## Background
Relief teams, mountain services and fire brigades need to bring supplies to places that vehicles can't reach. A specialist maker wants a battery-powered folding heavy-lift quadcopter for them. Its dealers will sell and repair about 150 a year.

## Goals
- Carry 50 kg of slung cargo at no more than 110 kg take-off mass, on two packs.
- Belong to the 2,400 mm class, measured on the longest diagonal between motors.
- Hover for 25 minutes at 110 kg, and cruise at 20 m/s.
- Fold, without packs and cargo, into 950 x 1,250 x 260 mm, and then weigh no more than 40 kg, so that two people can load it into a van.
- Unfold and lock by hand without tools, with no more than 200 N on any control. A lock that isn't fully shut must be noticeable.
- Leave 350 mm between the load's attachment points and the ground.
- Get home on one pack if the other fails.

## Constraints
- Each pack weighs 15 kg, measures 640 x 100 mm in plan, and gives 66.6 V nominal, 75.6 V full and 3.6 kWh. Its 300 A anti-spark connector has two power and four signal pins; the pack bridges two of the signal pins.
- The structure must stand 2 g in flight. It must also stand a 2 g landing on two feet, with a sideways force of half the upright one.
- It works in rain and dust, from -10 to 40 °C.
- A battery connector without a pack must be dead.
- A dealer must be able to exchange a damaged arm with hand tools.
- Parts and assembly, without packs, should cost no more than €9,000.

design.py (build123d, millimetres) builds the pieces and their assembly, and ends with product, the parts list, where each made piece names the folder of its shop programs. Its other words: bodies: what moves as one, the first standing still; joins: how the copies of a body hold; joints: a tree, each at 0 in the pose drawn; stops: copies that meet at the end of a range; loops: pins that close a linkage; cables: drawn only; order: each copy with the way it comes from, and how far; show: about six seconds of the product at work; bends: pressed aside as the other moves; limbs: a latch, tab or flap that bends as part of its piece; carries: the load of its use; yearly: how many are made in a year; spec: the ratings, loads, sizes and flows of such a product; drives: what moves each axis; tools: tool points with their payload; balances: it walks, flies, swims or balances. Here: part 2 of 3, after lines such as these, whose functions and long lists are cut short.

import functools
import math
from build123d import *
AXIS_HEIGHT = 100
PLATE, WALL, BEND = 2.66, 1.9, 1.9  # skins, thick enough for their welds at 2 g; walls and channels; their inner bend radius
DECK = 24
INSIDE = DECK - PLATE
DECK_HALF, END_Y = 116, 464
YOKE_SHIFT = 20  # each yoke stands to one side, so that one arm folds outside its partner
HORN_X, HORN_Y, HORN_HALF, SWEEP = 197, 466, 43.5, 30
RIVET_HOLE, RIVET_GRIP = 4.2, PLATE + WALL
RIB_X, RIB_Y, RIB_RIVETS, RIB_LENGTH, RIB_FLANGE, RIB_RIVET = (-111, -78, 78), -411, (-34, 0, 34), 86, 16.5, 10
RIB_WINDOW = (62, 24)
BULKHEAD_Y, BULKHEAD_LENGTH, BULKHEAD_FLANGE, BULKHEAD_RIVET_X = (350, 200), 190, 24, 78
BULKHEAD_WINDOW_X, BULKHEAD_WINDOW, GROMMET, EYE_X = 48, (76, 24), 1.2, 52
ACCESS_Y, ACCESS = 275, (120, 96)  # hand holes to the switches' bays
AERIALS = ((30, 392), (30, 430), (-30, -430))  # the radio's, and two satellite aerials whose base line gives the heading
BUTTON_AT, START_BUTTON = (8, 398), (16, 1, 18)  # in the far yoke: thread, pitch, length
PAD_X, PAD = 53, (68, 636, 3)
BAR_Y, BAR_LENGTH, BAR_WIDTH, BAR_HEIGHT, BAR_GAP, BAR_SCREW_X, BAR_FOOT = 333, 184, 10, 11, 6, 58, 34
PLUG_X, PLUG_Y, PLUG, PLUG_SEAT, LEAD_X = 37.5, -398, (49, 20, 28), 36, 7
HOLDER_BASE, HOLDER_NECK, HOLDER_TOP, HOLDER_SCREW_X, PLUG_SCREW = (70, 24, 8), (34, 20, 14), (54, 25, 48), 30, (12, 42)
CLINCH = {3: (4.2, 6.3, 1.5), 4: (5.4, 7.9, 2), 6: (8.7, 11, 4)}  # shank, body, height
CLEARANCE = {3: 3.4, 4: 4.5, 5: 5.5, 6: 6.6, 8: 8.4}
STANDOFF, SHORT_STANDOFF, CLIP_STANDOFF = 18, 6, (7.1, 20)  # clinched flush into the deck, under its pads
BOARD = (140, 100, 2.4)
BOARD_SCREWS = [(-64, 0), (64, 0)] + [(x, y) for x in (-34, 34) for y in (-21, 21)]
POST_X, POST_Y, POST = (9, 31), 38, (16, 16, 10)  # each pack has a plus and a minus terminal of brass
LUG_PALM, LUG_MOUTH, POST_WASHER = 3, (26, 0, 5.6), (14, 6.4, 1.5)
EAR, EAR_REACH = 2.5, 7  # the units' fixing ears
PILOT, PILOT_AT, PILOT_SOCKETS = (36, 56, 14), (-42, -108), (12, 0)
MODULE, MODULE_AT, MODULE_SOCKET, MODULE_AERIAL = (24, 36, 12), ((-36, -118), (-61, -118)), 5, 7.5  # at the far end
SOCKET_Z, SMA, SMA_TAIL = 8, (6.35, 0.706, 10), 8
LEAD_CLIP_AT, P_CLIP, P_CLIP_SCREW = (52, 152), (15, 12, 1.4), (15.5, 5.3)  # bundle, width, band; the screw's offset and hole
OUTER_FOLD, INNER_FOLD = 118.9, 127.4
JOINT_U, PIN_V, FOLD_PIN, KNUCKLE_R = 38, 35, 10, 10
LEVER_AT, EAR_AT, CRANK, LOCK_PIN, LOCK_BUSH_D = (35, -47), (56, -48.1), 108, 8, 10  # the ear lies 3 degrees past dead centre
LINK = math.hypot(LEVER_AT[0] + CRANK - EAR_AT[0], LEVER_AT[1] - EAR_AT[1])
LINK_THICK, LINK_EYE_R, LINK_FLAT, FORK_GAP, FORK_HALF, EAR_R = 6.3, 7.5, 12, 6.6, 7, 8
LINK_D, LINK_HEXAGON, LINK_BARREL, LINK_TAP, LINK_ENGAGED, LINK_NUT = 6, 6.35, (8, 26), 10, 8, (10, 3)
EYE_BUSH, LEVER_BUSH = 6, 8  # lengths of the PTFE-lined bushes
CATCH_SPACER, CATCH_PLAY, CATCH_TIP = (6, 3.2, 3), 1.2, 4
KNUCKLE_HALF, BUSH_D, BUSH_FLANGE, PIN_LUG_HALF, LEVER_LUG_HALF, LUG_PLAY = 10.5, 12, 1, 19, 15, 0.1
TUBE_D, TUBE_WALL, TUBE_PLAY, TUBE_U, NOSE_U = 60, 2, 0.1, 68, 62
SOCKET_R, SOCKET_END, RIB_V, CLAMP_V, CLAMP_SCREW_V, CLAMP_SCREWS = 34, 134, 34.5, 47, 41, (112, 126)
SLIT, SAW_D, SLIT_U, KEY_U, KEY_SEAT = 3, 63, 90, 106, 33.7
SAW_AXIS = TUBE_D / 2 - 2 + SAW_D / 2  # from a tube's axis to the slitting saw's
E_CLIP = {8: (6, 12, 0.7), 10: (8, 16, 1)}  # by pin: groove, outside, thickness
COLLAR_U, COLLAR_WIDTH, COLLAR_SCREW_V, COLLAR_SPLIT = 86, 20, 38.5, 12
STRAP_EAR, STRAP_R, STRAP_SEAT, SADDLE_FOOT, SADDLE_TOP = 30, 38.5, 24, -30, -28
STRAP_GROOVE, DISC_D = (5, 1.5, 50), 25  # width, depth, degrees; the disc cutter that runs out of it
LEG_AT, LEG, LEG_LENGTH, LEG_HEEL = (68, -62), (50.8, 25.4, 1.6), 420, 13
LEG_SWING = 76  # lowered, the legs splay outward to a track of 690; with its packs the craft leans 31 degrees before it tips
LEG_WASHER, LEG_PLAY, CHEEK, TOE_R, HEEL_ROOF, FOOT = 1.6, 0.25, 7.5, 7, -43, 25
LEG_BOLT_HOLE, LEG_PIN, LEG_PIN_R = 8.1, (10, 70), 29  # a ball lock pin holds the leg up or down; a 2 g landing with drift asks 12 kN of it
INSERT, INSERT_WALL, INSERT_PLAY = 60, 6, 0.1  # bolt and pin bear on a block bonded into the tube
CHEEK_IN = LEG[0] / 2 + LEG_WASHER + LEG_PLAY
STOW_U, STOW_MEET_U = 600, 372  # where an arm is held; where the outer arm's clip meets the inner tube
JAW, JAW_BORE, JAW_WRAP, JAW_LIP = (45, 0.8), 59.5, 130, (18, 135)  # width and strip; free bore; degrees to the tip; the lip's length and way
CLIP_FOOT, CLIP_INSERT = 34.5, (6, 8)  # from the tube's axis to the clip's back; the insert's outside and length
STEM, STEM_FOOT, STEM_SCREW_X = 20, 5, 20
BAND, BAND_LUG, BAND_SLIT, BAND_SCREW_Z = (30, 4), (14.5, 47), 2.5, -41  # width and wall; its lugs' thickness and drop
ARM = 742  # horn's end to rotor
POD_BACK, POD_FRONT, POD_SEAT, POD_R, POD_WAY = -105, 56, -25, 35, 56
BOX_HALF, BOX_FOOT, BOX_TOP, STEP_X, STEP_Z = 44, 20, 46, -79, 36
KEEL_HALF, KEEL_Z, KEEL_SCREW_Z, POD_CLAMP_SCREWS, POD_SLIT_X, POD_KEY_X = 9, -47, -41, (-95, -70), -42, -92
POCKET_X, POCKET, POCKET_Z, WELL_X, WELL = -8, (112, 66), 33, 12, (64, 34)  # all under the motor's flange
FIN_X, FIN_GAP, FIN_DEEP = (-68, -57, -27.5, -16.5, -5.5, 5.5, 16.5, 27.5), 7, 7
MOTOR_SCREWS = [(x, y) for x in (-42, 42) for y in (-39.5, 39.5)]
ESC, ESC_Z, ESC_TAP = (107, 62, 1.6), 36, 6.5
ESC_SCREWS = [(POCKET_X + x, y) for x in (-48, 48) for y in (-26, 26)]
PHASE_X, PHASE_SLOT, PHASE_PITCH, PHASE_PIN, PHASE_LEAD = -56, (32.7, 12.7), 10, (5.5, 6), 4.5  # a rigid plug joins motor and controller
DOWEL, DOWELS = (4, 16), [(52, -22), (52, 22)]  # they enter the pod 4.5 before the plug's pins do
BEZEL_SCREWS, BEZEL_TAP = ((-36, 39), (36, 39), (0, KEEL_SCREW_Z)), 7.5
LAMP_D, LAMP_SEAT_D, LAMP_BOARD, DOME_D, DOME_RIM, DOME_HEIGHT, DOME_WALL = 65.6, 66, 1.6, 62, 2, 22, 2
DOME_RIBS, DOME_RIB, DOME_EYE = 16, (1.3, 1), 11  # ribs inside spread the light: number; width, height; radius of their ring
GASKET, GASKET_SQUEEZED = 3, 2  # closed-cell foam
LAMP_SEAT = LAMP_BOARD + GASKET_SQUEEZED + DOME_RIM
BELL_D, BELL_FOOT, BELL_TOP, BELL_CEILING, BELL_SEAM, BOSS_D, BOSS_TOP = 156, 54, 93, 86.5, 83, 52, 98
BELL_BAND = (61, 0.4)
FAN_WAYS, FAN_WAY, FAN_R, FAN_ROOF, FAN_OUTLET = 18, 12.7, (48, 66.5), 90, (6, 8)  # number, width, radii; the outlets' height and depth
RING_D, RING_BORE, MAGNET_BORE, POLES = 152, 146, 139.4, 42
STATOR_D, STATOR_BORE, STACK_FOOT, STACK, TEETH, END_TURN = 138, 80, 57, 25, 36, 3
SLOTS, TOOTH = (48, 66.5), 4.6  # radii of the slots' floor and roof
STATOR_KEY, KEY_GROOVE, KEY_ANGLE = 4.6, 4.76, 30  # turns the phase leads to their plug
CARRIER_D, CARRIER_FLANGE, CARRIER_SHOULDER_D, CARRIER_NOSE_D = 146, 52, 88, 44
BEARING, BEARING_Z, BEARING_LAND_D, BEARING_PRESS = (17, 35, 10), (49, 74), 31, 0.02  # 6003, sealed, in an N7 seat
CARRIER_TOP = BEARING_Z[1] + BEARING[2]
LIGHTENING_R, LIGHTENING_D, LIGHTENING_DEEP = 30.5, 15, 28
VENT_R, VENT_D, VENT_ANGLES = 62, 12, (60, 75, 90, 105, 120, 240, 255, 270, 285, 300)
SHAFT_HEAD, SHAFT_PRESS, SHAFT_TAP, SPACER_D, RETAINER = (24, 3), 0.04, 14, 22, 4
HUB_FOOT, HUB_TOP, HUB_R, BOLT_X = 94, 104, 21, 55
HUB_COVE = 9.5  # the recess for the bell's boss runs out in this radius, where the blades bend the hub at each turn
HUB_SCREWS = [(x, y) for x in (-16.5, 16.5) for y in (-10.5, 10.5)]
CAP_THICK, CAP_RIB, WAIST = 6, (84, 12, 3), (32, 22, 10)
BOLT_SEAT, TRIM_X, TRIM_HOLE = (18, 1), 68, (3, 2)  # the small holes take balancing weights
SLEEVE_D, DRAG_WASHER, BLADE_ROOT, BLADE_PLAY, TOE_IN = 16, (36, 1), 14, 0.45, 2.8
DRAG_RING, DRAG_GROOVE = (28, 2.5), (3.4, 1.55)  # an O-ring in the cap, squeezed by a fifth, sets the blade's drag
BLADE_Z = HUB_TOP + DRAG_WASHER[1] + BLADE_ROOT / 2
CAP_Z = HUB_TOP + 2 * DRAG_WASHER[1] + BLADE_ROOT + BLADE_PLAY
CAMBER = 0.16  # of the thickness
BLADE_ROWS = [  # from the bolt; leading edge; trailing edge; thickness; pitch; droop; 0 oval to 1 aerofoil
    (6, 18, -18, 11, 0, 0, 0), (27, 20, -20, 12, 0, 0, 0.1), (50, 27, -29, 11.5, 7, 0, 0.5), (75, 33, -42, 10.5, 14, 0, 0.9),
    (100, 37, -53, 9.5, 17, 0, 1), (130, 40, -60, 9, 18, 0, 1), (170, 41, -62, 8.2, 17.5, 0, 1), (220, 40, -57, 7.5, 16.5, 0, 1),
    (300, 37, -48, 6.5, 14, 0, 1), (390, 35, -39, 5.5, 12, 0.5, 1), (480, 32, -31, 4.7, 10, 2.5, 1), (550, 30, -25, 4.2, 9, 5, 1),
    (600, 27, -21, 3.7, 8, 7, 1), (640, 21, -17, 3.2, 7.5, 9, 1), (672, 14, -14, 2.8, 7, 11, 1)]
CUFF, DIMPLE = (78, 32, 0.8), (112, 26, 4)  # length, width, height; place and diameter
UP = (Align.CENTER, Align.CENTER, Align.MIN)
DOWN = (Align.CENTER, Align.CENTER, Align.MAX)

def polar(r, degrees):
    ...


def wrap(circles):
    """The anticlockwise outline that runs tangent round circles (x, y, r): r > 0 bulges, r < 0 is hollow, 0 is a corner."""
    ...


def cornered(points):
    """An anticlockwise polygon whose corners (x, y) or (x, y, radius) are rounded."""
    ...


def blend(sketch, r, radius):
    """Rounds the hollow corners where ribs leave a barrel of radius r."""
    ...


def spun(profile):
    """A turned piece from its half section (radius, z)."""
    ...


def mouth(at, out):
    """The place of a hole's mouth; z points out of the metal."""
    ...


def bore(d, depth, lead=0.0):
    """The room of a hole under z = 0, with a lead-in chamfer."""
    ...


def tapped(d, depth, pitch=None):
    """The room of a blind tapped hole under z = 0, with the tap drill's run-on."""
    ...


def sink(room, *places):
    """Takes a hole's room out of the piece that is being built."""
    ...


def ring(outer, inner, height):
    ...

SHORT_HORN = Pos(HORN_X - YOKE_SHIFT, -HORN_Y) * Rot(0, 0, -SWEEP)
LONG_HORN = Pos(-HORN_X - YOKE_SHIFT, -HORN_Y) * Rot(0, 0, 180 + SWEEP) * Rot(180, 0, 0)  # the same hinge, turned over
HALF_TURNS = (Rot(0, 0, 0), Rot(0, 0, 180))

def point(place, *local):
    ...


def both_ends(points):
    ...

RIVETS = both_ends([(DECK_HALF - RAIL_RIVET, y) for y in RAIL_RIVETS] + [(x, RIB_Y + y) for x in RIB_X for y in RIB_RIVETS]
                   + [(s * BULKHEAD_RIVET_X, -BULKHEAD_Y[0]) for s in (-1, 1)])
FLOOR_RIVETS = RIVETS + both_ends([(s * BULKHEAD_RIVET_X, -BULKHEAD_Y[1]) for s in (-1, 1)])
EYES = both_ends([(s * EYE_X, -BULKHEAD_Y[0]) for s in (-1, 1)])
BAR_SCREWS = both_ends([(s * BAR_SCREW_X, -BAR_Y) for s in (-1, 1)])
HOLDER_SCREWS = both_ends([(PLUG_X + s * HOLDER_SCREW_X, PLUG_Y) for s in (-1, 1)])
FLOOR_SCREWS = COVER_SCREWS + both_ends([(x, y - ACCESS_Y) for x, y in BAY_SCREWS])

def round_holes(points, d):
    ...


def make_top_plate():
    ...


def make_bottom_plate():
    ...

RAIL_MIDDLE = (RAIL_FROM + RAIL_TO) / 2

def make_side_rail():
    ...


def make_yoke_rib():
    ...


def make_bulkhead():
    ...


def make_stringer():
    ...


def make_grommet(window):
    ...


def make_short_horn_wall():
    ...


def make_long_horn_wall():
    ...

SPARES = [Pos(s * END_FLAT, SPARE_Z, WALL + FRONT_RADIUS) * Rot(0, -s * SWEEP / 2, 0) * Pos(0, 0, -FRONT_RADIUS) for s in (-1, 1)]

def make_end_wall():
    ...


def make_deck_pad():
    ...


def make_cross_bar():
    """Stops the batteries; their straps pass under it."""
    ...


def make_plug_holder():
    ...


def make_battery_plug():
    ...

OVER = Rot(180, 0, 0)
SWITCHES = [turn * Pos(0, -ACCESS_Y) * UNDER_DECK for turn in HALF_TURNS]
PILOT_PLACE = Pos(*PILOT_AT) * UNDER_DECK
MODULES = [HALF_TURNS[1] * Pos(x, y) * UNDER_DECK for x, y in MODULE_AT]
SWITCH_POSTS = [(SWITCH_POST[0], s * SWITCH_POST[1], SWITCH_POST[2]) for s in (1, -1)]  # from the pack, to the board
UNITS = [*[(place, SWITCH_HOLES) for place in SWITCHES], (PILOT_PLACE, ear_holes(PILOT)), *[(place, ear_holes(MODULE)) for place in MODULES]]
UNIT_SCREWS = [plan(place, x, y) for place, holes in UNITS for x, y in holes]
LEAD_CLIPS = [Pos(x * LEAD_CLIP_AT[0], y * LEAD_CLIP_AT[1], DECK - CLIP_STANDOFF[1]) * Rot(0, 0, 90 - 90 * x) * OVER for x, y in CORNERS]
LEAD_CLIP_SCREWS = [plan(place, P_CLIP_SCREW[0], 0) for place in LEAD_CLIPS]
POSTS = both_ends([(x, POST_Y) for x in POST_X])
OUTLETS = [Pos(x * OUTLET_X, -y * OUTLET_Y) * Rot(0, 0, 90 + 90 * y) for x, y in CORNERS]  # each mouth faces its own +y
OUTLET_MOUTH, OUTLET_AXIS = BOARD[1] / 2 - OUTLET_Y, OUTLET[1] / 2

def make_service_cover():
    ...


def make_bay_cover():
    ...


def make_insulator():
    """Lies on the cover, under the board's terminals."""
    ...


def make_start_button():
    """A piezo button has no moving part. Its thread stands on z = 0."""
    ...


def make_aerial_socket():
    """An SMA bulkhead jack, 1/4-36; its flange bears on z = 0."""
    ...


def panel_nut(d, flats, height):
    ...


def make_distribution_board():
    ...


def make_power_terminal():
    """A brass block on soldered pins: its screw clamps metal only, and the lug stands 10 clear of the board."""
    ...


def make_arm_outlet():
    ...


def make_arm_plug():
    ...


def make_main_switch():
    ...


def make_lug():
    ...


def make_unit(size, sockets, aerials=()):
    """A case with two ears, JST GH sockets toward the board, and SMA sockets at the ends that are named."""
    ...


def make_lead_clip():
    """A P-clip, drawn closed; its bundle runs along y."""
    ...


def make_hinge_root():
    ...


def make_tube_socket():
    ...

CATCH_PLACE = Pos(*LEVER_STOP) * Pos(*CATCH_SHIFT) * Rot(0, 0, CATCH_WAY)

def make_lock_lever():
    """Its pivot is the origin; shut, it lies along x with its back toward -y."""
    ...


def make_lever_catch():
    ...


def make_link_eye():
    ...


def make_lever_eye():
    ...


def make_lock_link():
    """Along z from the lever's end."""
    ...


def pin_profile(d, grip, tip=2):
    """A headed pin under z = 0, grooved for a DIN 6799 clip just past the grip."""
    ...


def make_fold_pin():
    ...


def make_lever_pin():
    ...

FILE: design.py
def make_link_pin():
    return spun(pin_profile(LOCK_PIN, 2 * FORK_HALF, CATCH_TIP))


def make_arm_tube():
    length = ARM + POD_SEAT - TUBE_U
    with BuildPart() as tube:
        with BuildSketch(Plane.YZ):
            Circle((TUBE_D - TUBE_PLAY) / 2)
            Circle(TUBE_D / 2 - TUBE_WALL, mode=Mode.SUBTRACT)
        extrude(amount=length)
        for d, u, s in ((4, KEY_U, 1), (4, KEY_U, -1), (5, ARM + POD_KEY_X, 1)):  # the key screws' tips stand in these
            sink(bore(d + 0.3, 4), mouth((u - TUBE_U, 0, s * TUBE_D / 2), (0, 0, s)))
    return tube.part


# ================================================================ Collar and leg; x is u from the collar's middle
COLLAR_HALF = COLLAR_SCREW_V + COLLAR_WIDTH / 2
GROOVE_R = STRAP_R - STRAP_GROOVE[1] + DISC_D / 2  # to the cutter's middle
GROOVE_ENDS = [polar(GROOVE_R, 90 + s * STRAP_GROOVE[2] / 2) for s in (-1, 1)]


def make_collar_strap():
    with BuildPart() as strap:
        with BuildSketch(Plane.YZ) as section:
            Circle(STRAP_R)
            Rectangle(2 * COLLAR_HALF, 2 * STRAP_EAR)
            blend(section, STRAP_R, 8)
            Rectangle(2 * COLLAR_HALF, STRAP_R, align=(Align.CENTER, Align.MAX), mode=Mode.SUBTRACT)
            Rectangle(2 * COLLAR_HALF, 2 * COLLAR_SPLIT, mode=Mode.SUBTRACT)
            Circle(SOCKET_R, mode=Mode.SUBTRACT)
        extrude(amount=COLLAR_WIDTH / 2, both=True)
        with BuildSketch():
            SlotOverall(2 * COLLAR_HALF, COLLAR_WIDTH, rotation=90)
        extrude(amount=STRAP_R + 1, mode=Mode.INTERSECT)
        with BuildSketch(Plane.YZ):
            Polygon((0, 0), GROOVE_ENDS[0], (0, 2 * GROOVE_R), GROOVE_ENDS[1], align=None)
            Circle(STRAP_R - STRAP_GROOVE[1], mode=Mode.SUBTRACT)
            with Locations(*GROOVE_ENDS):
                Circle(DISC_D / 2)
        extrude(amount=STRAP_GROOVE[0] / 2, both=True, mode=Mode.SUBTRACT)
        ears = [Pos(0, s * COLLAR_SCREW_V, STRAP_EAR) for s in (-1, 1)]
        sink(bore(11, STRAP_EAR - STRAP_SEAT), *ears)
        sink(bore(CLEARANCE[6], STRAP_EAR), *ears)
    return strap.part


LEG_X = LEG_AT[0] - COLLAR_U
LEG_ROOF = LEG_AT[1] + LEG[1] / 2
LEG_STOP = LEG_X + LEG[1] / 2 * math.tan(math.radians(LEG_SWING / 2))  # the roof's edge, on which the lowered leg's heel bears
LEG_PIN_HOLES = [(LEG_X + x, LEG_AT[1] + z) for x, z in (polar(LEG_PIN_R, 0), polar(LEG_PIN_R, -LEG_SWING))]
LEG_HOLES = ((0, LEG_BOLT_HOLE), (LEG_PIN_R, LEG_PIN[0] + 0.1))
SADDLE_FRONT, SADDLE_END, KEY_X, KEY_ROOM = LEG_X - 12, SOCKET_END - COLLAR_U, KEY_U - COLLAR_U, 8.5


def make_leg_bracket():
    """Its saddle lies under the whole socket, and so takes the leg's moment off the narrow collar."""
    half, out = COLLAR_WIDTH / 2, CHEEK_IN + CHEEK
    (up_x, up_z), (down_x, _) = LEG_PIN_HOLES
    with BuildPart() as bracket:
        with BuildSketch(Plane.XZ):
            add(cornered([(half, -COLLAR_SPLIT), (-half, -COLLAR_SPLIT), (-half, SADDLE_TOP, 7), (SADDLE_FRONT, SADDLE_TOP, 3),
                          (SADDLE_FRONT, -AXIS_HEIGHT, TOE_R), (down_x + 13, -AXIS_HEIGHT, TOE_R), (up_x + 12, up_z - 6, 10), (up_x + 16, LEG_ROOF - 3, 10),
                          (SADDLE_END, SADDLE_TOP - 12, 4), (SADDLE_END, SADDLE_TOP), (half, SADDLE_TOP, 7)]))
        extrude(amount=out, both=True)
        with Locations((0, 0, -COLLAR_SPLIT)):
            Box(COLLAR_WIDTH, 2 * COLLAR_HALF, -SADDLE_FOOT - COLLAR_SPLIT, align=DOWN)
        with Locations((0, 0, LEG_ROOF)):  # between the cheeks; the roof stops the stowed leg
            Box(2 * SADDLE_END, 2 * CHEEK_IN, AXIS_HEIGHT, align=DOWN, mode=Mode.SUBTRACT)
        with BuildSketch(Plane.YZ.offset(LEG_STOP)):  # room for the heel
            with Locations((0, HEEL_ROOF)):
                RectangleRounded(2 * CHEEK_IN, LEG[1], 3.3, align=(Align.CENTER, Align.MAX))
        extrude(amount=SADDLE_FRONT - LEG_STOP, mode=Mode.SUBTRACT)
        sink(bore(2 * SOCKET_R, SADDLE_END - SADDLE_FRONT), mouth((SADDLE_END, 0, 0), (1, 0, 0)))
        sink(bore(KEY_ROOM, -LEG_ROOF), Pos(KEY_X, 0, 0))
        sink(bore(6, -SADDLE_FOOT - COLLAR_SPLIT), *[Pos(0, s * COLLAR_SCREW_V, -COLLAR_SPLIT) for s in (-1, 1)])
        sink(bore(LEG_BOLT_HOLE, 2 * out), mouth((LEG_X, out, LEG_AT[1]), (0, 1, 0)))
        sink(bore(LEG_HOLES[1][1], 2 * out), *[mouth((x, out, z), (0, 1, 0)) for x, z in LEG_PIN_HOLES])
    return bracket.part


def leg_holes():
    for x, d in LEG_HOLES:
        sink(bore(d, LEG[0]), mouth((x, LEG[0] / 2, 0), (0, 1, 0)))


def make_leg():
    with BuildPart() as leg:
        with BuildSketch(Plane.YZ.offset(-LEG_HEEL)):
            Rectangle(*LEG[:2])
            Rectangle(LEG[0] - 2 * LEG[2], LEG[1] - 2 * LEG[2], mode=Mode.SUBTRACT)
        extrude(amount=LEG_LENGTH)
        leg_holes()
    return leg.part


INSERT_SECTION = [size - 2 * (LEG[2] + INSERT_PLAY) for size in LEG[:2]]


def make_leg_insert():
    with BuildPart() as insert:
        with BuildSketch():
            with Locations((INSERT / 2 - LEG_HEEL, 0)):
                RectangleRounded(INSERT, INSERT_SECTION[0], 2)
                RectangleRounded(INSERT - 2 * INSERT_WALL, INSERT_SECTION[0] - 2 * INSERT_WALL, 7, mode=Mode.SUBTRACT)
        extrude(amount=INSERT_SECTION[1] / 2, both=True)
        leg_holes()
    return insert.part


def make_leg_pin():  # its two locking balls are left out
    r, grip = LEG_PIN[0] / 2 - 0.03, LEG_PIN[1]
    return spun([(0, -grip - 9), (r - 1, -grip - 9), (r, -grip - 8), (r, 0), (8, 0), (8, 4), (5.5, 11), (8, 19), (3, 19), (3, 24), (0, 24)])


def make_foot():
    with BuildPart() as foot:
        Box(FOOT, *LEG[:2], align=(Align.MIN, Align.CENTER, Align.CENTER))
        fillet(foot.edges().filter_by(Axis.Y).group_by(Axis.X)[-1], 10)
        with BuildSketch(Plane.YZ):
            RectangleRounded(LEG[0] - 2 * LEG[2] + 0.6, LEG[1] - 2 * LEG[2] + 0.6, 1)  # 0.6 tight in the tube
            RectangleRounded(LEG[0] - 9, LEG[1] - 9, 1, mode=Mode.SUBTRACT)
        extrude(amount=-17)
    return foot.part


# ================================================================ Pod
DOWEL_HOLE = (DOWEL[0] + 0.1, DOWEL[1] - (CARRIER_FLANGE - BOX_TOP) + 1)
PHASES = [(PHASE_X, k * PHASE_PITCH) for k in (-1, 0, 1)]


def pod_section():
    """The outside of the extruded profile that the pod's base is cut from."""
    with BuildSketch() as section:
        Circle(POD_R)
        with Locations((0, (BOX_FOOT + BOX_TOP) / 2)):
            RectangleRounded(2 * BOX_HALF, BOX_TOP - BOX_FOOT, 1)
        with Locations((0, KEEL_Z / 2)):
            RectangleRounded(2 * KEEL_HALF, -KEEL_Z, 1)
        blend(section, POD_R, 1.5)
    return section.sketch


def make_pod_base():
    with BuildPart() as base:
        extrude(Plane.YZ.offset(POD_BACK) * pod_section(), amount=POD_FRONT - POD_BACK)
        front, back = mouth((POD_FRONT, 0, 0), (1, 0, 0)), mouth((POD_BACK, 0, 0), (-1, 0, 0))
        sink(bore(POD_WAY, POD_FRONT - POD_BACK), front)
        sink(bore(LAMP_SEAT_D, LAMP_SEAT), front)
        sink(bore(TUBE_D, POD_SEAT - POD_BACK, 0.5), back)
        with Locations((STEP_X - 20, 0, STEP_Z)):
            Box(40, 2 * BOX_HALF, BOX_TOP, align=UP, mode=Mode.SUBTRACT)
        with BuildSketch(Plane.XY.offset(BOX_TOP)):  # the controller's room
            with Locations((POCKET_X, 0)):
                RectangleRounded(*POCKET, 7)
        extrude(amount=POCKET_Z - BOX_TOP, mode=Mode.SUBTRACT)
        with BuildSketch(Plane.XY.offset(POCKET_Z)):
            with Locations((WELL_X, 0)):
                RectangleRounded(*WELL, 7)
        extrude(amount=-POCKET_Z, mode=Mode.SUBTRACT)
        with BuildSketch(Plane.XY.offset(BOX_TOP)):  # cooling fins in the downwash
            with Locations(*[(x, s * BOX_HALF) for x in FIN_X for s in (-1, 1)]):
                Rectangle(FIN_GAP, 2 * FIN_DEEP)
        extrude(amount=BOX_FOOT - BOX_TOP, mode=Mode.SUBTRACT)
        with BuildSketch(Plane.XZ):
            with Locations((POD_BACK, -SAW_AXIS)):
                SlotCenterToCenter(2 * (POD_SLIT_X - POD_BACK), SAW_D)
        extrude(amount=SLIT / 2, both=True, mode=Mode.SUBTRACT)
        sink(bore(CLEARANCE[5], KEEL_HALF), *[mouth((x, KEEL_HALF, KEEL_SCREW_Z), (0, 1, 0)) for x in POD_CLAMP_SCREWS])
        sink(bore(5, KEEL_HALF), *[mouth((x, 0, KEEL_SCREW_Z), (0, 1, 0)) for x in POD_CLAMP_SCREWS])
        sink(bore(5, 8), Pos(POD_KEY_X, 0, STEP_Z))
        sink(bore(CLEARANCE[5], BOX_TOP - BOX_FOOT), *[Pos(x, y, BOX_TOP) for x, y in MOTOR_SCREWS])
        sink(bore(*DOWEL_HOLE, 0.3), *[Pos(x, y, BOX_TOP) for x, y in DOWELS])
        sink(tapped(3, ESC_TAP), *[Pos(x, y, POCKET_Z) for x, y in ESC_SCREWS])
        sink(tapped(3, BEZEL_TAP), *[mouth((POD_FRONT, y, z), (1, 0, 0)) for y, z in BEZEL_SCREWS])
    return base.part


def make_speed_controller():
    with BuildPart() as esc:
        with BuildSketch(Plane.XY.offset(ESC_Z)):
            with Locations((POCKET_X, 0)):
                RectangleRounded(*ESC[:2], 6)
        extrude(amount=ESC[2])
        with Locations(*[(x, y, POCKET_Z) for x, y in ESC_SCREWS]):
            Cylinder(3, ESC_Z - POCKET_Z, align=UP)
        with Locations((POCKET_X, 0, POCKET_Z)), GridLocations(14, 48, 6, 2):
            Box(10, 11, ESC_Z - POCKET_Z, align=UP)  # transistors, on the base's floor
        with Locations((WELL_X + 18, 0, ESC_Z)), GridLocations(0, 15, 1, 2):
            Cylinder(6.25, 20, align=DOWN)  # capacitors
        with Locations((WELL_X - 4, 0, ESC_Z)):
            Box(11, 26, 12, align=DOWN)  # the arm's leads are potted in here
        with Locations((POCKET_X + 6, 0, ESC_Z + ESC[2])):
            Box(12, 12, 1.5, align=UP)  # processor
        with Locations((PHASE_X, 0, ESC_Z)):
            Box(10, PHASE_SLOT[0], BOX_TOP - 0.5 - ESC_Z, align=UP)  # phase socket
        sink(bore(*PHASE_PIN, 1), *[Pos(x, y, BOX_TOP - 0.5) for x, y in PHASES])
        sink(bore(3.2, 10), *[Pos(x, y, ESC_Z + ESC[2]) for x, y in ESC_SCREWS])
    return esc.part


def make_bezel():
    with BuildPart() as bezel:
        with BuildSketch():
            add(pod_section())
            Circle(DOME_D / 2 + 0.2, mode=Mode.SUBTRACT)
            round_holes(BEZEL_SCREWS, CLEARANCE[3])
        extrude(amount=WALL)
    return bezel.part


def make_lamp_board():
    with BuildPart() as board:
        Cylinder(LAMP_D / 2, LAMP_BOARD, align=UP)
    return board.part


def make_lamp_gasket():
    return ring(LAMP_D - 0.6, DOME_D - 2 * DOME_WALL, GASKET)


def dome_half(inset):
    """The half section of all that lies inside the dome's outer face, or inset from it."""
    r, top = DOME_D / 2 - inset, DOME_HEIGHT - inset
    return wrap([(0, 0, 0), (r, 0, 0), (r - 13.3 + inset, 6, 13 - inset), (4, top - 40, 40), (0, top, 0)])


@functools.cache
def dome_room():
    """What the dome encloses, between its ribs."""
    width, height = DOME_RIB
    with BuildPart() as ribs:
        with BuildSketch(Plane.XY.offset(DOME_HEIGHT)):
            with PolarLocations((DOME_EYE + DOME_D / 2) / 2, DOME_RIBS, 180 / DOME_RIBS):
                Rectangle(DOME_D / 2 - DOME_EYE, width)
        extrude(amount=-DOME_HEIGHT, taper=0.7)
        with BuildSketch(Plane.XZ):
            Polygon((DOME_EYE - width / 4, 0), (DOME_EYE + width / 4, 0), (DOME_EYE + width / 2, DOME_HEIGHT), (DOME_EYE - width / 2, DOME_HEIGHT), align=None)
        revolve(axis=Axis.Z)
        revolve(Plane.XZ * dome_half(DOME_WALL + height), Axis.Z, mode=Mode.SUBTRACT)
    with BuildPart() as room:
        revolve(Plane.XZ * dome_half(DOME_WALL), Axis.Z)
        add(ribs.part, mode=Mode.SUBTRACT)
    return room.part


def make_dome():
    with BuildPart() as dome:
        with BuildSketch(Plane.XZ):
            add(dome_half(0))
            Rectangle(LAMP_D / 2, DOME_RIM, align=Align.MIN)
        revolve(axis=Axis.Z)
        add(dome_room(), mode=Mode.SUBTRACT)
    return dome.part


# ================================================================ Motor
def carrier_profile():
    seat, land, drum, top = (BEARING[1] - BEARING_PRESS) / 2, BEARING_LAND_D / 2, STATOR_BORE / 2, STACK_FOOT + STACK
    low, high = BEARING_Z[0] + BEARING[2], BEARING_Z[1]
    return [(seat + 0.5, BOX_TOP), (CARRIER_D / 2 - 1, BOX_TOP), (CARRIER_D / 2, BOX_TOP + 1), (CARRIER_D / 2, CARRIER_FLANGE),
            (CARRIER_SHOULDER_D / 2, CARRIER_FLANGE), (CARRIER_SHOULDER_D / 2, STACK_FOOT), (drum, STACK_FOOT), (drum, top - 0.5), (drum - 0.5, top),
            (CARRIER_NOSE_D / 2, top), (CARRIER_NOSE_D / 2, CARRIER_TOP), (seat + 0.5, CARRIER_TOP), (seat, CARRIER_TOP - 0.5), (seat, high),
            (land, high), (land, low), (seat, low), (seat, BOX_TOP + 0.5)]


LIGHTENING = [polar(LIGHTENING_R, 60 * k) for k in range(6)]
VENTS = [polar(VENT_R, a) for a in VENT_ANGLES]
KEY_AT = polar(STATOR_BORE / 2, KEY_ANGLE)


def make_stator_carrier():
    with BuildPart() as carrier:
        add(spun(carrier_profile()))
        flange = CARRIER_FLANGE - BOX_TOP
        sink(bore(LIGHTENING_D, LIGHTENING_DEEP), *[Pos(x, y, STACK_FOOT + STACK) for x, y in LIGHTENING])
        sink(bore(VENT_D, flange), *[Pos(x, y, CARRIER_FLANGE) for x, y in VENTS])
        with BuildSketch(Plane.XY.offset(BOX_TOP)):
            with Locations((PHASE_X, 0)):
                SlotOverall(*PHASE_SLOT, rotation=90)
        extrude(amount=flange, mode=Mode.SUBTRACT)
        sink(bore(KEY_GROOVE, STACK), Pos(*KEY_AT, STACK_FOOT + STACK))
        sink(bore(DOWEL[0], flange, 0.3), *[Pos(x, y, CARRIER_FLANGE) for x, y in DOWELS])
        sink(bore(5, flange), *[Pos(x, y, CARRIER_FLANGE) for x, y in MOTOR_SCREWS])
    return carrier.part


def make_phase_plug():
    """Is potted into the carrier's flange; the phase leads are soldered to its top."""
    d, length = PHASE_PIN
    with BuildPart() as plug:
        with BuildSketch(Plane.XY.offset(BOX_TOP)):
            with Locations((PHASE_X, 0)):
                SlotOverall(*[size - 0.1 for size in PHASE_SLOT], rotation=90)
        extrude(amount=CARRIER_FLANGE - BOX_TOP - 1)
        with Locations(*[(x, y, BOX_TOP) for x, y in PHASES]):
            Cylinder(d / 2, length, align=DOWN)
        chamfer(plug.edges().group_by(Axis.Z)[0], 1)
    return plug.part


def make_stator():
    with BuildPart() as stator:
        with BuildSketch(Plane.XY.offset(STACK_FOOT)):
            Circle(STATOR_D / 2)
            with PolarLocations(STATOR_D / 2, TEETH, 180 / TEETH):
                Rectangle(6, 2.5, mode=Mode.SUBTRACT)  # slot mouths
            Circle(SLOTS[1], mode=Mode.SUBTRACT)
            with PolarLocations(sum(SLOTS) / 2, TEETH):
                Rectangle(SLOTS[1] - SLOTS[0] + 1, TOOTH)
            Circle(SLOTS[0])
            Circle(STATOR_BORE / 2 + 0.02, mode=Mode.SUBTRACT)
            with Locations(KEY_AT):
                Circle(STATOR_KEY / 2)
        extrude(amount=STACK)
    return stator.part


def make_winding():
    """One coil on each tooth, joined by the ring of phase leads below."""
    with BuildPart() as coil:
        with BuildSketch(Plane.YZ.offset(SLOTS[0] + 1)):
            with Locations((0, STACK_FOOT + STACK / 2)):
                RectangleRounded(TOOTH + 3.6, STACK + 2 * END_TURN, 3)
                Rectangle(TOOTH, STACK, mode=Mode.SUBTRACT)
        extrude(amount=SLOTS[1] - SLOTS[0] - 1.5)
    with BuildPart() as winding:
        with PolarLocations(0, TEETH):
            add(coil.part)
        add(Pos(0, 0, STACK_FOOT - END_TURN - 0.5) * ring(-2 * PHASE_X + 8, -2 * PHASE_X - 8, 1.5))
    return winding.part


def make_magnet_ring():
    with BuildPart() as rotor:
        with BuildSketch(Plane.XY.offset(BELL_SEAM)):
            Circle(RING_D / 2 - 0.02)
            Circle(RING_BORE / 2, mode=Mode.SUBTRACT)
            with PolarLocations(MAGNET_BORE / 2 + 2, POLES):
                Rectangle(4, 8.5)
        extrude(amount=-STACK - 2)
    return rotor.part


def bell_profile():
    r, seat, hole, (band, step) = BELL_D / 2, RING_D / 2, BEARING[0] / 2, BELL_BAND
    skirt = r - 0.5
    return [(hole, BELL_CEILING), (RING_BORE / 2, BELL_CEILING), (RING_BORE / 2, BELL_SEAM), (seat, BELL_SEAM), (seat, BELL_FOOT + 0.5), (seat + 0.5, BELL_FOOT),
            (skirt - step, BELL_FOOT), (skirt - step, band), (skirt, band + step), (skirt, BELL_SEAM), (r, BELL_SEAM + 0.5), (r, BELL_TOP - 1.5), (r - 1.5, BELL_TOP),
            (BOSS_D / 2, BELL_TOP), (BOSS_D / 2, BOSS_TOP - 0.5), (BOSS_D / 2 - 0.5, BOSS_TOP), (hole + 0.5, BOSS_TOP), (hole, BOSS_TOP - 0.5)]


OUTLET_R = BELL_D / 2 - FAN_OUTLET[1] + DISC_D / 2  # to the middle of the cutter that opens the rim


def make_bell():
    with BuildPart() as bell:
        add(spun(bell_profile()))
        with BuildSketch(Plane.XY.offset(BELL_CEILING)):
            with PolarLocations(sum(FAN_R) / 2, FAN_WAYS):
                SlotCenterToCenter(FAN_R[1] - FAN_R[0], FAN_WAY)
        extrude(amount=FAN_ROOF - BELL_CEILING, mode=Mode.SUBTRACT)
        with BuildSketch(Plane.XY.offset(FAN_ROOF)):
            with PolarLocations(OUTLET_R, FAN_WAYS):
                Circle(DISC_D / 2)
        extrude(amount=-FAN_OUTLET[0], mode=Mode.SUBTRACT)
        sink(bore(6, BOSS_TOP - BELL_CEILING), *[Pos(x, y, BOSS_TOP) for x, y in HUB_SCREWS])
    return bell.part


SHAFT_FOOT, SHAFT_TOP = BEARING_Z[0] + 0.5, BOSS_TOP + SHAFT_HEAD[1]


def shaft_profile():
    r, tight, head = BEARING[0] / 2, (BEARING[0] + SHAFT_PRESS) / 2, SHAFT_HEAD[0] / 2 - 0.02
    return [(0, SHAFT_FOOT), (r - 0.5, SHAFT_FOOT), (r, SHAFT_FOOT + 0.5), (r, BELL_CEILING - 1), (tight, BELL_CEILING), (tight, BOSS_TOP),
            (head, BOSS_TOP), (head, SHAFT_TOP - 0.5), (head - 0.5, SHAFT_TOP), (0, SHAFT_TOP)]


def make_rotor_shaft():
    with BuildPart() as shaft:
        add(spun(shaft_profile()))
        sink(tapped(8, SHAFT_TAP), mouth((0, 0, SHAFT_FOOT), (0, 0, -1)))
    return shaft.part


RINGS = {  # plain turned rings: outside, bore, length
    "bearing_spacer": (SPACER_D, BEARING[0] + 0.1, BEARING_Z[1] - BEARING_Z[0] - BEARING[2]),
    "bell_spacer": (SPACER_D, BEARING[0] + 0.1, BELL_CEILING - CARRIER_TOP),
    "retainer": (SPACER_D, CLEARANCE[8], RETAINER),
    "blade_sleeve": (SLEEVE_D - 0.2, 8.1, CAP_Z - HUB_TOP)}


def make_bearing_spacer():
    return ring(*RINGS["bearing_spacer"])


def make_bell_spacer():
    return ring(*RINGS["bell_spacer"])


def make_retainer():
    return ring(*RINGS["retainer"])


# ================================================================ Propeller
BOLTS = [(-BOLT_X, 0), (BOLT_X, 0)]


def make_hub():
    with BuildPart() as hub:
        with BuildSketch(Plane.XY.offset(HUB_FOOT)):
            SlotCenterToCenter(2 * BOLT_X, 2 * HUB_R)
            round_holes(BOLTS, 8)
            round_holes(HUB_SCREWS, CLEARANCE[6])
            round_holes([(0, 0)], SHAFT_HEAD[0])  # centres on the shaft's head
        extrude(amount=HUB_TOP - HUB_FOOT)
        with BuildSketch(Plane.XZ):
            with Locations((0, BOSS_TOP - HUB_COVE)):
                SlotCenterToCenter(BOSS_D, 2 * HUB_COVE)
        extrude(amount=HUB_R, both=True, mode=Mode.SUBTRACT)
    return hub.part


def make_hub_cap():
    wide, narrow, half = WAIST
    end = BOLT_X + HUB_R
    with BuildPart() as cap:
        with BuildSketch():
            add(cornered(both_ends([(-end, -HUB_R, HUB_R - 0.5), (-wide, -HUB_R, 5), (-narrow, -half, 5), (narrow, -half, 5), (wide, -HUB_R, 5), (end, -HUB_R, HUB_R - 0.5)])))
            round_holes(BOLTS, 8.1)
        extrude(amount=CAP_THICK)
        with BuildSketch(Plane.XY.offset(CAP_THICK)):
            SlotOverall(*CAP_RIB[:2])
        extrude(amount=CAP_RIB[2])
        sink(bore(*BOLT_SEAT), *[Pos(x, y, CAP_THICK) for x, y in BOLTS])
        sink(bore(*TRIM_HOLE), *[Pos(s * TRIM_X, 0, CAP_THICK) for s in (-1, 1)])
        sink(ring(sum(DRAG_RING) + DRAG_GROOVE[0], sum(DRAG_RING) - DRAG_GROOVE[0], DRAG_GROOVE[1]), *[Pos(x, y) for x, y in BOLTS])
    return cap.part


def make_blade_sleeve():
    return ring(*RINGS["blade_sleeve"])


def make_drag_washer():
    return ring(DRAG_WASHER[0], SLEEVE_D + 0.2, DRAG_WASHER[1])


def make_drag_ring():
    with BuildPart() as o_ring:
        Torus(sum(DRAG_RING) / 2, DRAG_RING[1] / 2)
    return o_ring.part

def aerofoil(x, lead, trail, thick, pitch, droop, shaped):
    """A section of the blade."""
    points = []
    for k in range(20):
        cos, sin = polar(1, 270 + 18 * k)
        y, camber = (lead + trail) / 2 + (lead - trail) / 2 * cos, CAMBER * shaped * thick * sin**2
        points.append(Vector(x, y, thick * sin * (1 + 0.55 * shaped * cos) / 2 + camber + y * math.tan(math.radians(pitch)) - droop))
    return Wire([Edge.make_spline(points, periodic=True, parameters=list(range(21)))])


@functools.cache
def make_ccw_blade():
    """Along x from its bolt, with the leading edge toward +y."""
    (length, width, height), (x, y, d), draft = CUFF, DIMPLE, 0.25
    wing = Solid.make_loft([aerofoil(*row) for row in BLADE_ROWS])
    with BuildPart() as cuff:
        with BuildSketch():
            SlotOverall(length, width, align=(Align.MIN, Align.CENTER))
        extrude(amount=BLADE_ROOT, both=True)
        add(Pos(0, 0, height) * wing, mode=Mode.INTERSECT)
    skin = max(hit.Z for hit, _ in wing.find_intersection_points(Axis((x, y, 0), (0, 0, 1))))
    with BuildPart() as blade:
        add([wing, cuff.part])
        add(spun([(0, -BLADE_ROOT / 2), (HUB_R - draft, -BLADE_ROOT / 2), (HUB_R, 0), (HUB_R - draft, BLADE_ROOT / 2), (0, BLADE_ROOT / 2)]))
        sink(bore(SLEEVE_D, BLADE_ROOT), Pos(0, 0, BLADE_ROOT / 2))
        sink(bore(d, 3), Pos(x, y, skin + 2))
    return blade.part


def make_cw_blade():
    with BuildPart() as blade:
        add(mirror(make_ccw_blade(), about=Plane.XZ, mode=Mode.PRIVATE))
    return blade.part


# ================================================================ Standard parts
BUTTON = {3: (5.7, 1.65, 2), 4: (7.6, 2.2, 2.5), 5: (9.5, 2.75, 3), 6: (10.5, 3.3, 4), 8: (14, 4.4, 5)}  # ISO 7380: head, height, key
CAP = {5: (8.5, 5, 4), 6: (10, 6, 5)}  # ISO 4762
LOCK_NUT = {8: (13, 6.8, 9.2)}  # ISO 7040: flats, hexagon's height, height


def screw(d, length, sizes=BUTTON):
    head, height, key = sizes[d]
    with BuildPart() as piece:
        with BuildSketch(Plane.XZ):
            with BuildLine():
                crown = (0.62 * key, height) if sizes is BUTTON else (0.45 * head, height)
                rim = (head / 2, 0.15 * height if sizes is BUTTON else 0.9 * height)
                Polyline(crown, (0, height), (0, -length), (0.4 * d, -length), (d / 2, 0.1 * d - length), (d / 2, 0), (head / 2, 0), rim)
                RadiusArc(crown, rim, 0.6 * head)
            make_face()
        revolve(axis=Axis.Z)
        with BuildSketch(Plane.XY.offset(height)):
            RegularPolygon(key / 2, 6, major_radius=False)
        extrude(amount=-0.55 * height, mode=Mode.SUBTRACT)
    return piece.part


def lock_nut(d):
    flats, hexagon, height = LOCK_NUT[d]
    with BuildPart() as nut:
        with BuildSketch():
            RegularPolygon(flats / 2, 6, major_radius=False)
        extrude(amount=hexagon)
        Cylinder(0.45 * flats, height, align=UP)
        Cylinder(d / 2, height, align=UP, mode=Mode.SUBTRACT)
    return nut.part


def clinch_nut(d):
    shank, body, height = CLINCH[d]
    return spun([(d / 2, -0.9), (shank / 2, -0.9), (shank / 2, 0), (body / 2, 0), (body / 2, height), (d / 2, height)])


def e_clip(pin):
    groove, outside, thick = E_CLIP[pin]
    with BuildPart() as clip:
        with BuildSketch():
            Circle(outside / 2)
            Circle(groove / 2, mode=Mode.SUBTRACT)
            Rectangle(outside, 0.85 * groove, align=(Align.MIN, Align.CENTER), mode=Mode.SUBTRACT)
        extrude(amount=thick)
    return clip.part


def make_rivet():
    return spun([(0, 0.5), (1.2, 0.5), (1.2, 1.7), (2.8, 1.35), (4.2, 0.6), (4.2, 0), (2, 0), (2, -RIVET_GRIP), (2.9, -RIVET_GRIP - 1.2),
                 (2.2, -RIVET_GRIP - 4), (1.2, -RIVET_GRIP - 5.5), (0, -RIVET_GRIP - 5.5)])


def make_bush():
    return spun([(FOLD_PIN / 2, -8), (BUSH_D / 2, -8), (BUSH_D / 2, 0), (9, 0), (9, BUSH_FLANGE), (FOLD_PIN / 2, BUSH_FLANGE)])


def make_dowel():
    r, length = DOWEL[0] / 2, DOWEL[1]
    return spun([(0, 0), (r - 0.4, 0), (r, 0.4), (r, length - 0.4), (r - 0.4, length), (0, length)])


def make_load_eye():
    with BuildPart() as eye:
        add(spun([(0, -13), (3, -13), (3, 0), (10, 0), (10, 2.7), (2.2, 6), (0, 6)]))
        with Locations(Location((0, 0, 18), (90, 0, 0))):
            Torus(14, 4)
    return eye.part


# ================================================================ Where things stand
MID = Pos(0, 0, AXIS_HEIGHT)
ENDS = [MID * turn for turn in HALF_TURNS]


class Arm:
    """The frames of one arm, numbered anticlockwise from the near left horn. The long horns carry the outer arms."""

    def __init__(self, number):
        self.number, self.outer = number, number % 2 == 1
        self.fold = OUTER_FOLD if self.outer else INNER_FOLD
        self.upright = OVER if self.outer else Pos()
        self.hand = -1 if self.outer else 1
        self.root = ENDS[number > 2] * (LONG_HORN if self.outer else SHORT_HORN)
        swing = Pos(JOINT_U, PIN_V) * Rot(0, 0, self.fold) * Pos(-JOINT_U, -PIN_V)
        self.socket = self.root * swing
        self.tube = self.socket * self.upright
        self.collar = self.tube * Pos(COLLAR_U, 0)
        self.leg = self.tube * Pos(LEG_AT[0], 0, LEG_AT[1])
        self.leg_pin = self.leg * mouth((LEG_PIN_R, self.hand * (CHEEK_IN + CHEEK), 0), (0, self.hand, 0))
        self.pod = self.tube * Pos(ARM, 0)
        self.lamp = self.pod * Plane.YZ.offset(POD_FRONT).location
        reach = point(swing, *EAR_AT, 0) - Vector(*LEVER_AT)
        spread = math.acos((CRANK**2 + reach.length**2 - LINK**2) / (2 * CRANK * reach.length))
        self.lever = self.root * Pos(*LEVER_AT) * Rot(0, 0, math.degrees(math.atan2(reach.Y, reach.X) - spread))
        ear = point(self.lever.inverse() * self.socket, *EAR_AT, 0)
        self.link = self.lever * Pos(CRANK, 0) * Rot(0, 0, math.degrees(math.atan2(ear.Y, ear.X - CRANK)))
        self.rod = self.link * Plane.YZ.location * Pos(0, 0, LINK_BARREL[1] - LINK_ENGAGED) * Rot(0, 0, 90)
        self.eyes = [self.link * Plane.YZ.location, self.link * Pos(LINK, 0) * Plane.YZ.location * OVER]
        self.catch = self.lever * CATCH_PLACE * self.upright * OVER * Pos(0, 0, FORK_HALF + CATCH_SPACER[2])
        self.hub = self.pod * Rot(0, 0, self.hand * (90 + SWEEP - self.fold) + 90)  # across the craft
        self.blades = [self.hub * Pos(x, 0, BLADE_Z) * Rot(0, 0, 90 + math.copysign(TOE_IN, x)) for x, _ in BOLTS]
        self.fold_pin = self.root * Pos(JOINT_U, PIN_V) * self.upright
        self.lever_pin = self.root * Pos(*LEVER_AT) * self.upright
        self.link_pins = [self.lever * Pos(CRANK, 0) * self.upright, self.socket * Pos(*EAR_AT) * self.upright]

    def copies(self, piece, each=1):
        return [f"{piece}-{each * (self.number - 1) + k}" for k in range(1, each + 1)]

    def copy(self, piece):
        return f"{piece}-{self.number}"

    def blade(self, k):
        return f"{'CCW' if self.outer else 'CW'} blade-{2 * (self.number > 2) + k}"

    def name(self, what):
        return f"{what} {self.number}"


ARMS = [Arm(number) for number in (1, 2, 3, 4)]
ON_BOARD = MID * Pos(0, 0, DECK - STANDOFF - BOARD[2]) * OVER  # its parts' side, which faces down
HOLDERS = [end * Pos(PLUG_X, PLUG_Y, DECK) for end in ENDS]
END_WALLS = [end * Pos(-YOKE_SHIFT, WALL - END_Y) * Rot(90, 0, 0) for end in ENDS]
SPARE_LIFT = 0.2  # a screw's head bridges the hollow of the bend
# For each end of the craft: the lugs at the switch's input and output, and at the board's plus and minus
LUGS = [[*[MID * switch * Pos(*post) * Rot(0, 0, way) for post, way in zip(SWITCH_POSTS, (90, -90))],
         *[ON_BOARD * turn * Pos(x, POST_Y, POST[2]) * Rot(0, 0, 90) for x in POST_X]] for switch, turn in zip(SWITCHES, HALF_TURNS)]
ALL_LUGS = LUGS[0] + LUGS[1]
BULKHEADS = [end * Pos(0, -y - BULKHEAD_FLANGE / 2) * Rot(0, 0, 180) * Rot(90, 0, 0) for y in BULKHEAD_Y for end in ENDS]


def along_y(x, y, flanges):
    """The place of a channel that runs along y, with its web at x and its flanges toward +x or -x."""
    return Plane(origin=(x, y, 0), x_dir=(0, 1, 0), z_dir=(flanges, 0, 0)).location


def rear_wall(horn, outer):
    return horn * Pos(0, HORN_HALF - WALL * outer) * Rot(-90 if outer else 90, 0, 0)


RAILS = [end * along_y(DECK_HALF, RAIL_MIDDLE, -1) for end in ENDS]
RIBS = [end * along_y(x + math.copysign(RIB_RIVET, x), RIB_Y, -x) for end in ENDS for x in RIB_X]

# ================================================================ Stowing clips. x runs along the tube that is held, y toward the clip's stem.
SIDES = [(ARMS[1], ARMS[2]), (ARMS[3], ARMS[0])]  # the inner and the outer arm of each side
RAIL_CLIPS = [inner.tube * Pos(STOW_U, 0) for inner, _ in SIDES]
ARM_CLIPS = [inner.tube * Pos(STOW_MEET_U, 0) * Rot(0, 0, 180) for inner, _ in SIDES]
CLIPS = RAIL_CLIPS + ARM_CLIPS
STEM_X = round(point(RAILS[0].inverse() * RAIL_CLIPS[0], 0, CLIP_FOOT + TUBE_D / 2, 0).X)  # along the rail
RAIL_NUTS = [(STEM_X + s * STEM_SCREW_X, 0) for s in (-1, 1)]
ON_RAIL = RAIL_CLIPS[0].inverse() * RAILS[0]
ON_OUTER_TUBE = ARM_CLIPS[0].inverse() * ARMS[2].tube * Pos(STOW_U, 0)
ON_FOOT = mouth((0, CLIP_FOOT, 0), (0, -1, 0))


def make_stowing_clip():
    """A spring strip with a flat back, round jaws and flared lips, drawn in its free shape."""
    (width, strip), (lip, flare), r, bend = JAW, JAW_LIP, JAW_BORE / 2, 3
    back = [(CLIP_FOOT - strip - bend, s * (STEM / 2 - bend)) for s in (-1, 1)]
    with BuildPart() as clip:
        with BuildSketch(Plane.YZ):
            for by, mode in ((strip, Mode.ADD), (0, Mode.SUBTRACT)):
                add(wrap([(0, 0, r + by), *[(y, z, bend + by) for y, z in back]]), mode=mode)
            Polygon((0, 0), polar(2 * TUBE_D, JAW_WRAP), polar(2 * TUBE_D, -JAW_WRAP), align=None, mode=Mode.SUBTRACT)  # the mouth
            for s in (-1, 1):
                with Locations(Pos(*polar(r + strip / 2, s * JAW_WRAP)) * Rot(0, 0, s * flare)):
                    SlotCenterPoint((lip / 2, 0), (lip, 0), strip)
        extrude(amount=width / 2, both=True)
        sink(bore(CLEARANCE[5], CLIP_FOOT), mouth((0, 0, 0), (0, -1, 0)))
    return clip.part


def make_clip_insert():
    outside, length = CLIP_INSERT
    return spun([(2.5, -length), (outside / 2, -length), (outside / 2, 0), (2.5, 0)])


def stem(length):
    """The post that a clip stands on, with the hole for its insert."""
    with BuildPart() as post:
        with BuildSketch(Plane(ON_FOOT)):
            RectangleRounded(STEM, STEM, 3)
        extrude(amount=-length)
        sink(bore(CLIP_INSERT[0], CLIP_INSERT[1] + 2), ON_FOOT)
    return post.part


def make_clip_post():
    with BuildPart() as post:
        add(stem(TUBE_D))
        split(bisect_by=Plane(ON_RAIL), keep=Keep.BOTTOM)
        with BuildSketch(Plane(ON_RAIL)):
            with Locations((STEM_X, 0)):
                SlotCenterToCenter(2 * STEM_SCREW_X, STEM + 4)
            round_holes(RAIL_NUTS, CLEARANCE[4])
        extrude(amount=-STEM_FOOT)
    return post.part


def make_clip_band():
    lug, drop = BAND_LUG
    with BuildPart() as band:
        with BuildSketch(Plane.YZ):
            Circle(TUBE_D / 2 + BAND[1])
            RectangleRounded(lug, drop, 2, align=(Align.CENTER, Align.MAX))
            Rectangle(BAND_SLIT, drop, align=(Align.CENTER, Align.MAX), mode=Mode.SUBTRACT)
        extrude(amount=BAND[0] / 2, both=True)
        sink(bore(CLEARANCE[4], lug), mouth((0, lug / 2, BAND_SCREW_Z), (0, 1, 0)))
    with BuildPart() as whole:
        add([stem(ON_OUTER_TUBE.position.Y - CLIP_FOOT - TUBE_D / 3), ON_OUTER_TUBE * band.part])
        sink(bore(TUBE_D, 2 * BAND[0]), ON_OUTER_TUBE * mouth((BAND[0], 0, 0), (1, 0, 0)))
    return whole.part


def band_screw(outer, side):
    return outer.tube * mouth((STOW_U, side * BAND_LUG[0] / 2, BAND_SCREW_Z), (0, side, 0))


if __name__ == "__main__":
    rivet, clinch3, clinch4, clinch6 = make_rivet(), clinch_nut(3), clinch_nut(4), clinch_nut(6)
    standoff, short_standoff, clip_standoff = ring(CLINCH[3][0], 3, STANDOFF), ring(CLINCH[3][0], 3, SHORT_STANDOFF), ring(CLIP_STANDOFF[0], 5, CLIP_STANDOFF[1])
    m3x8, m3x10, m3x12, m5x8, m5x12, m6x12, m6x14 = screw(3, 8), screw(3, 10), screw(3, 12), screw(5, 8), screw(5, 12), screw(6, 12), screw(6, 14)
    m4x6, m4x8, m4x10, m4x16, m4x20, nut4 = screw(4, 6), screw(4, 8), screw(4, 10), screw(4, 16), screw(4, 20), panel_nut(4, 7, 3.2)
    m8x16, m8x30, m8x80, nut8 = screw(8, 16), screw(8, 30), screw(8, 80), lock_nut(8)
    cap5x18, cap5x20, cap5x32, cap6x50 = screw(5, 18, CAP), screw(5, 20, CAP), screw(5, 32, CAP), screw(6, 50, CAP)
    aerial, aerial_nut, leg_pin, phase_plug, dowel, drag_ring = make_aerial_socket(), panel_nut(SMA[0], 8, 2), make_leg_pin(), make_phase_plug(), make_dowel(), make_drag_ring()
    rail, rib, bulkhead, end_wall, bay_cover = make_side_rail(), make_yoke_rib(), make_bulkhead(), make_end_wall(), make_bay_cover()
    grommet, rib_grommet = make_grommet(BULKHEAD_WINDOW), make_grommet(RIB_WINDOW)
    stowing_clip, clip_post, clip_band, clip_insert = make_stowing_clip(), make_clip_post(), make_clip_band(), make_clip_insert()
    long_wall, short_wall, pad, bar, eye = make_long_horn_wall(), make_short_horn_wall(), make_deck_pad(), make_cross_bar(), make_load_eye()
    holder, battery_plug, outlet, arm_plug, lug = make_plug_holder(), make_battery_plug(), make_arm_outlet(), make_arm_plug(), make_lug()
    terminal, post_washer, switch, lead_clip = make_power_terminal(), ring(*POST_WASHER), make_main_switch(), make_lead_clip()
    root, socket, lever, link, bush, tube = make_hinge_root(), make_tube_socket(), make_lock_lever(), make_lock_link(), make_bush(), make_arm_tube()
    link_eye, lever_eye, link_nut, catch, catch_spacer = make_link_eye(), make_lever_eye(), panel_nut(LINK_D, *LINK_NUT), make_lever_catch(), ring(*CATCH_SPACER)
    eye_bush, lever_bush = ring(LOCK_BUSH_D, LOCK_PIN, EYE_BUSH), ring(LOCK_BUSH_D, LOCK_PIN, LEVER_BUSH)
    fold_pin, lever_pin, link_pin, big_clip, clip = make_fold_pin(), make_lever_pin(), make_link_pin(), e_clip(FOLD_PIN), e_clip(LOCK_PIN)
    strap, bracket, leg, insert, foot, leg_washer = make_collar_strap(), make_leg_bracket(), make_leg(), make_leg_insert(), make_foot(), ring(16, 8.4, LEG_WASHER)
    base, esc, bezel, lamp, lamp_gasket, dome = make_pod_base(), make_speed_controller(), make_bezel(), make_lamp_board(), make_lamp_gasket(), make_dome()
    carrier, stator, winding, magnets, bell, shaft = make_stator_carrier(), make_stator(), make_winding(), make_magnet_ring(), make_bell(), make_rotor_shaft()
    outer_ring, inner_ring = ring(BEARING[1], 23.2, BEARING[2]), ring(22.8, BEARING[0], BEARING[2])
    bearing_spacer, bell_spacer, retainer = make_bearing_spacer(), make_bell_spacer(), make_retainer()
    hub, cap, sleeve, drag_washer, ccw_blade, cw_blade = make_hub(), make_hub_cap(), make_blade_sleeve(), make_drag_washer(), make_ccw_blade(), make_cw_blade()
    assembly = Compound(children=[
        MID * Pos(0, 0, INSIDE) * make_top_plate(),  # Top plate-1
        MID * Pos(0, 0, -DECK) * make_bottom_plate(),  # Bottom plate-1
        *[place * rail for place in RAILS],  # Side rail
        *[place * rib for place in RIBS],  # Yoke rib
        *[place * rib_grommet for place in RIBS],  # Rib grommet
        MID * Pos(0, 0, INSIDE) * Rot(0, 0, 90) * OVER * make_stringer(),  # Stringer-1
        *[place * bulkhead for place in BULKHEADS],  # Bulkhead
        *[place * Pos(s * BULKHEAD_WINDOW_X, 0) * grommet for place in BULKHEADS for s in (-1, 1)],  # Grommet
        *[place * end_wall for place in END_WALLS],  # End wall
        *[place * spare * Pos(0, 0, SPARE_LIFT) * m4x8 for place in END_WALLS for spare in SPARES],  # Spare screw
        *[place * spare * Pos(0, 0, -WALL) * OVER * nut4 for place in END_WALLS for spare in SPARES],  # Spare nut
        *[rear_wall(a.root, True) * long_wall for a in ARMS if a.outer],  # Long horn wall
        *[rear_wall(a.root, False) * short_wall for a in ARMS if not a.outer],  # Short horn wall
        *[MID * Pos(x, y, DECK) * rivet for x, y in RIVETS],  # Rivet
        *[MID * Pos(x, y, -DECK) * OVER * rivet for x, y in FLOOR_RIVETS],  # Rivet
        *[MID * Pos(x, y, INSIDE) * OVER * clinch3 for x, y in HOLDER_SCREWS],  # Clinch nut M3
        *[MID * Pos(x, y, INSIDE) * OVER * clinch4 for x, y in BAR_SCREWS],  # Clinch nut M4
        *[MID * Pos(x, y, -INSIDE) * clinch4 for x, y in FLOOR_SCREWS],  # Clinch nut M4
        *[place * Pos(x, y, WALL) * clinch4 for place in RAILS for x, y in RAIL_NUTS],  # Clinch nut M4
        *[MID * Pos(x, y, WALL - INSIDE) * clinch6 for x, y in EYES],  # Clinch nut M6
        *[MID * Pos(x, y, -DECK) * OVER * eye for x, y in EYES],  # Load eye
        *[end * Pos(PAD_X, 0, DECK) * pad for end in ENDS],  # Deck pad
        *[end * Pos(0, -BAR_Y, DECK) * bar for end in ENDS],  # Cross bar
        *[MID * Pos(x, y, DECK + BAR_HEIGHT) * m4x16 for x, y in BAR_SCREWS],  # Bar screw
        *[place * holder for place in HOLDERS],  # Plug holder
        *[MID * Pos(x, y, DECK + HOLDER_BASE[2]) * m3x12 for x, y in HOLDER_SCREWS],  # Holder screw
        *[place * Pos(0, 0, PLUG_SEAT) * battery_plug for place in HOLDERS],  # Battery plug
        *[place * mouth((s * PLUG_SCREW[0], HOLDER_TOP[1] / 2, PLUG_SCREW[1]), (0, 1, 0)) * m3x8 for place in HOLDERS for s in (-1, 1)],  # Plug screw
        *[place * clip_post for place in RAIL_CLIPS],  # Clip post
        *[place * Pos(x, y, -STEM_FOOT) * OVER * m4x10 for place in RAILS for x, y in RAIL_NUTS],  # Clip post screw
        MID * Pos(0, 0, -DECK - WALL) * make_service_cover(),  # Service cover-1
        MID * Pos(0, 0, -DECK) * make_insulator(),  # Insulator-1
        *[end * Pos(0, -ACCESS_Y, -DECK - WALL) * bay_cover for end in ENDS],  # Bay cover
        *[MID * Pos(x, y, -DECK - WALL) * OVER * m4x8 for x, y in FLOOR_SCREWS],  # Cover screw
        MID * Pos(*BUTTON_AT, DECK) * OVER * make_start_button(),  # Start button-1
        MID * Pos(*BUTTON_AT, INSIDE) * OVER * Rot(0, 0, 90) * panel_nut(START_BUTTON[0], 19, 3),  # Button nut-1
        *[MID * Pos(x, y, INSIDE) * aerial for x, y in AERIALS],  # Aerial socket
        *[MID * Pos(x, y, DECK) * aerial_nut for x, y in AERIALS],  # Aerial nut
        *[MID * Pos(x, y, DECK) * OVER * standoff for x, y in BOARD_SCREWS],  # Standoff
        *[MID * Pos(x, y, DECK) * OVER * short_standoff for x, y in UNIT_SCREWS],  # Short standoff
        *[MID * Pos(x, y, DECK) * OVER * clip_standoff for x, y in LEAD_CLIP_SCREWS],  # Clip standoff
        ON_BOARD * Pos(0, 0, -BOARD[2]) * make_distribution_board(),  # Distribution board-1
        *[ON_BOARD * Pos(x, y) * m3x8 for x, y in BOARD_SCREWS],  # Board screw
        *[ON_BOARD * Pos(x, y) * terminal for x, y in POSTS],  # Power terminal
        *[ON_BOARD * place * outlet for place in OUTLETS],  # Arm outlet
        *[ON_BOARD * place * Pos(0, OUTLET_MOUTH) * arm_plug for place in OUTLETS],  # Arm plug
        *[MID * place * lead_clip for place in LEAD_CLIPS],  # Lead clip
        *[MID * place * Pos(P_CLIP_SCREW[0], 0, 2 * P_CLIP[2]) * m5x8 for place in LEAD_CLIPS],  # Lead clip screw
        *[MID * place * switch for place in SWITCHES],  # Main switch
        *[place * lug for place in ALL_LUGS],  # Lug
        *[place * Pos(0, 0, LUG_PALM) * post_washer for place in ALL_LUGS],  # Post washer
        *[place * Pos(0, 0, LUG_PALM + POST_WASHER[2]) * m6x12 for place in ALL_LUGS],  # Post screw
        MID * PILOT_PLACE * make_unit(PILOT, PILOT_SOCKETS),  # Flight controller-1
        MID * MODULES[0] * make_unit(MODULE, [MODULE_SOCKET], aerials=(1, -1)),  # Satellite receiver-1
        MID * MODULES[1] * make_unit(MODULE, [MODULE_SOCKET], aerials=(1,)),  # Radio link-1
        *[MID * place * Pos(x, y, EAR) * m3x8 for place, holes in UNITS for x, y in holes],  # Unit screw
        *[a.root * root for a in ARMS],  # Hinge root
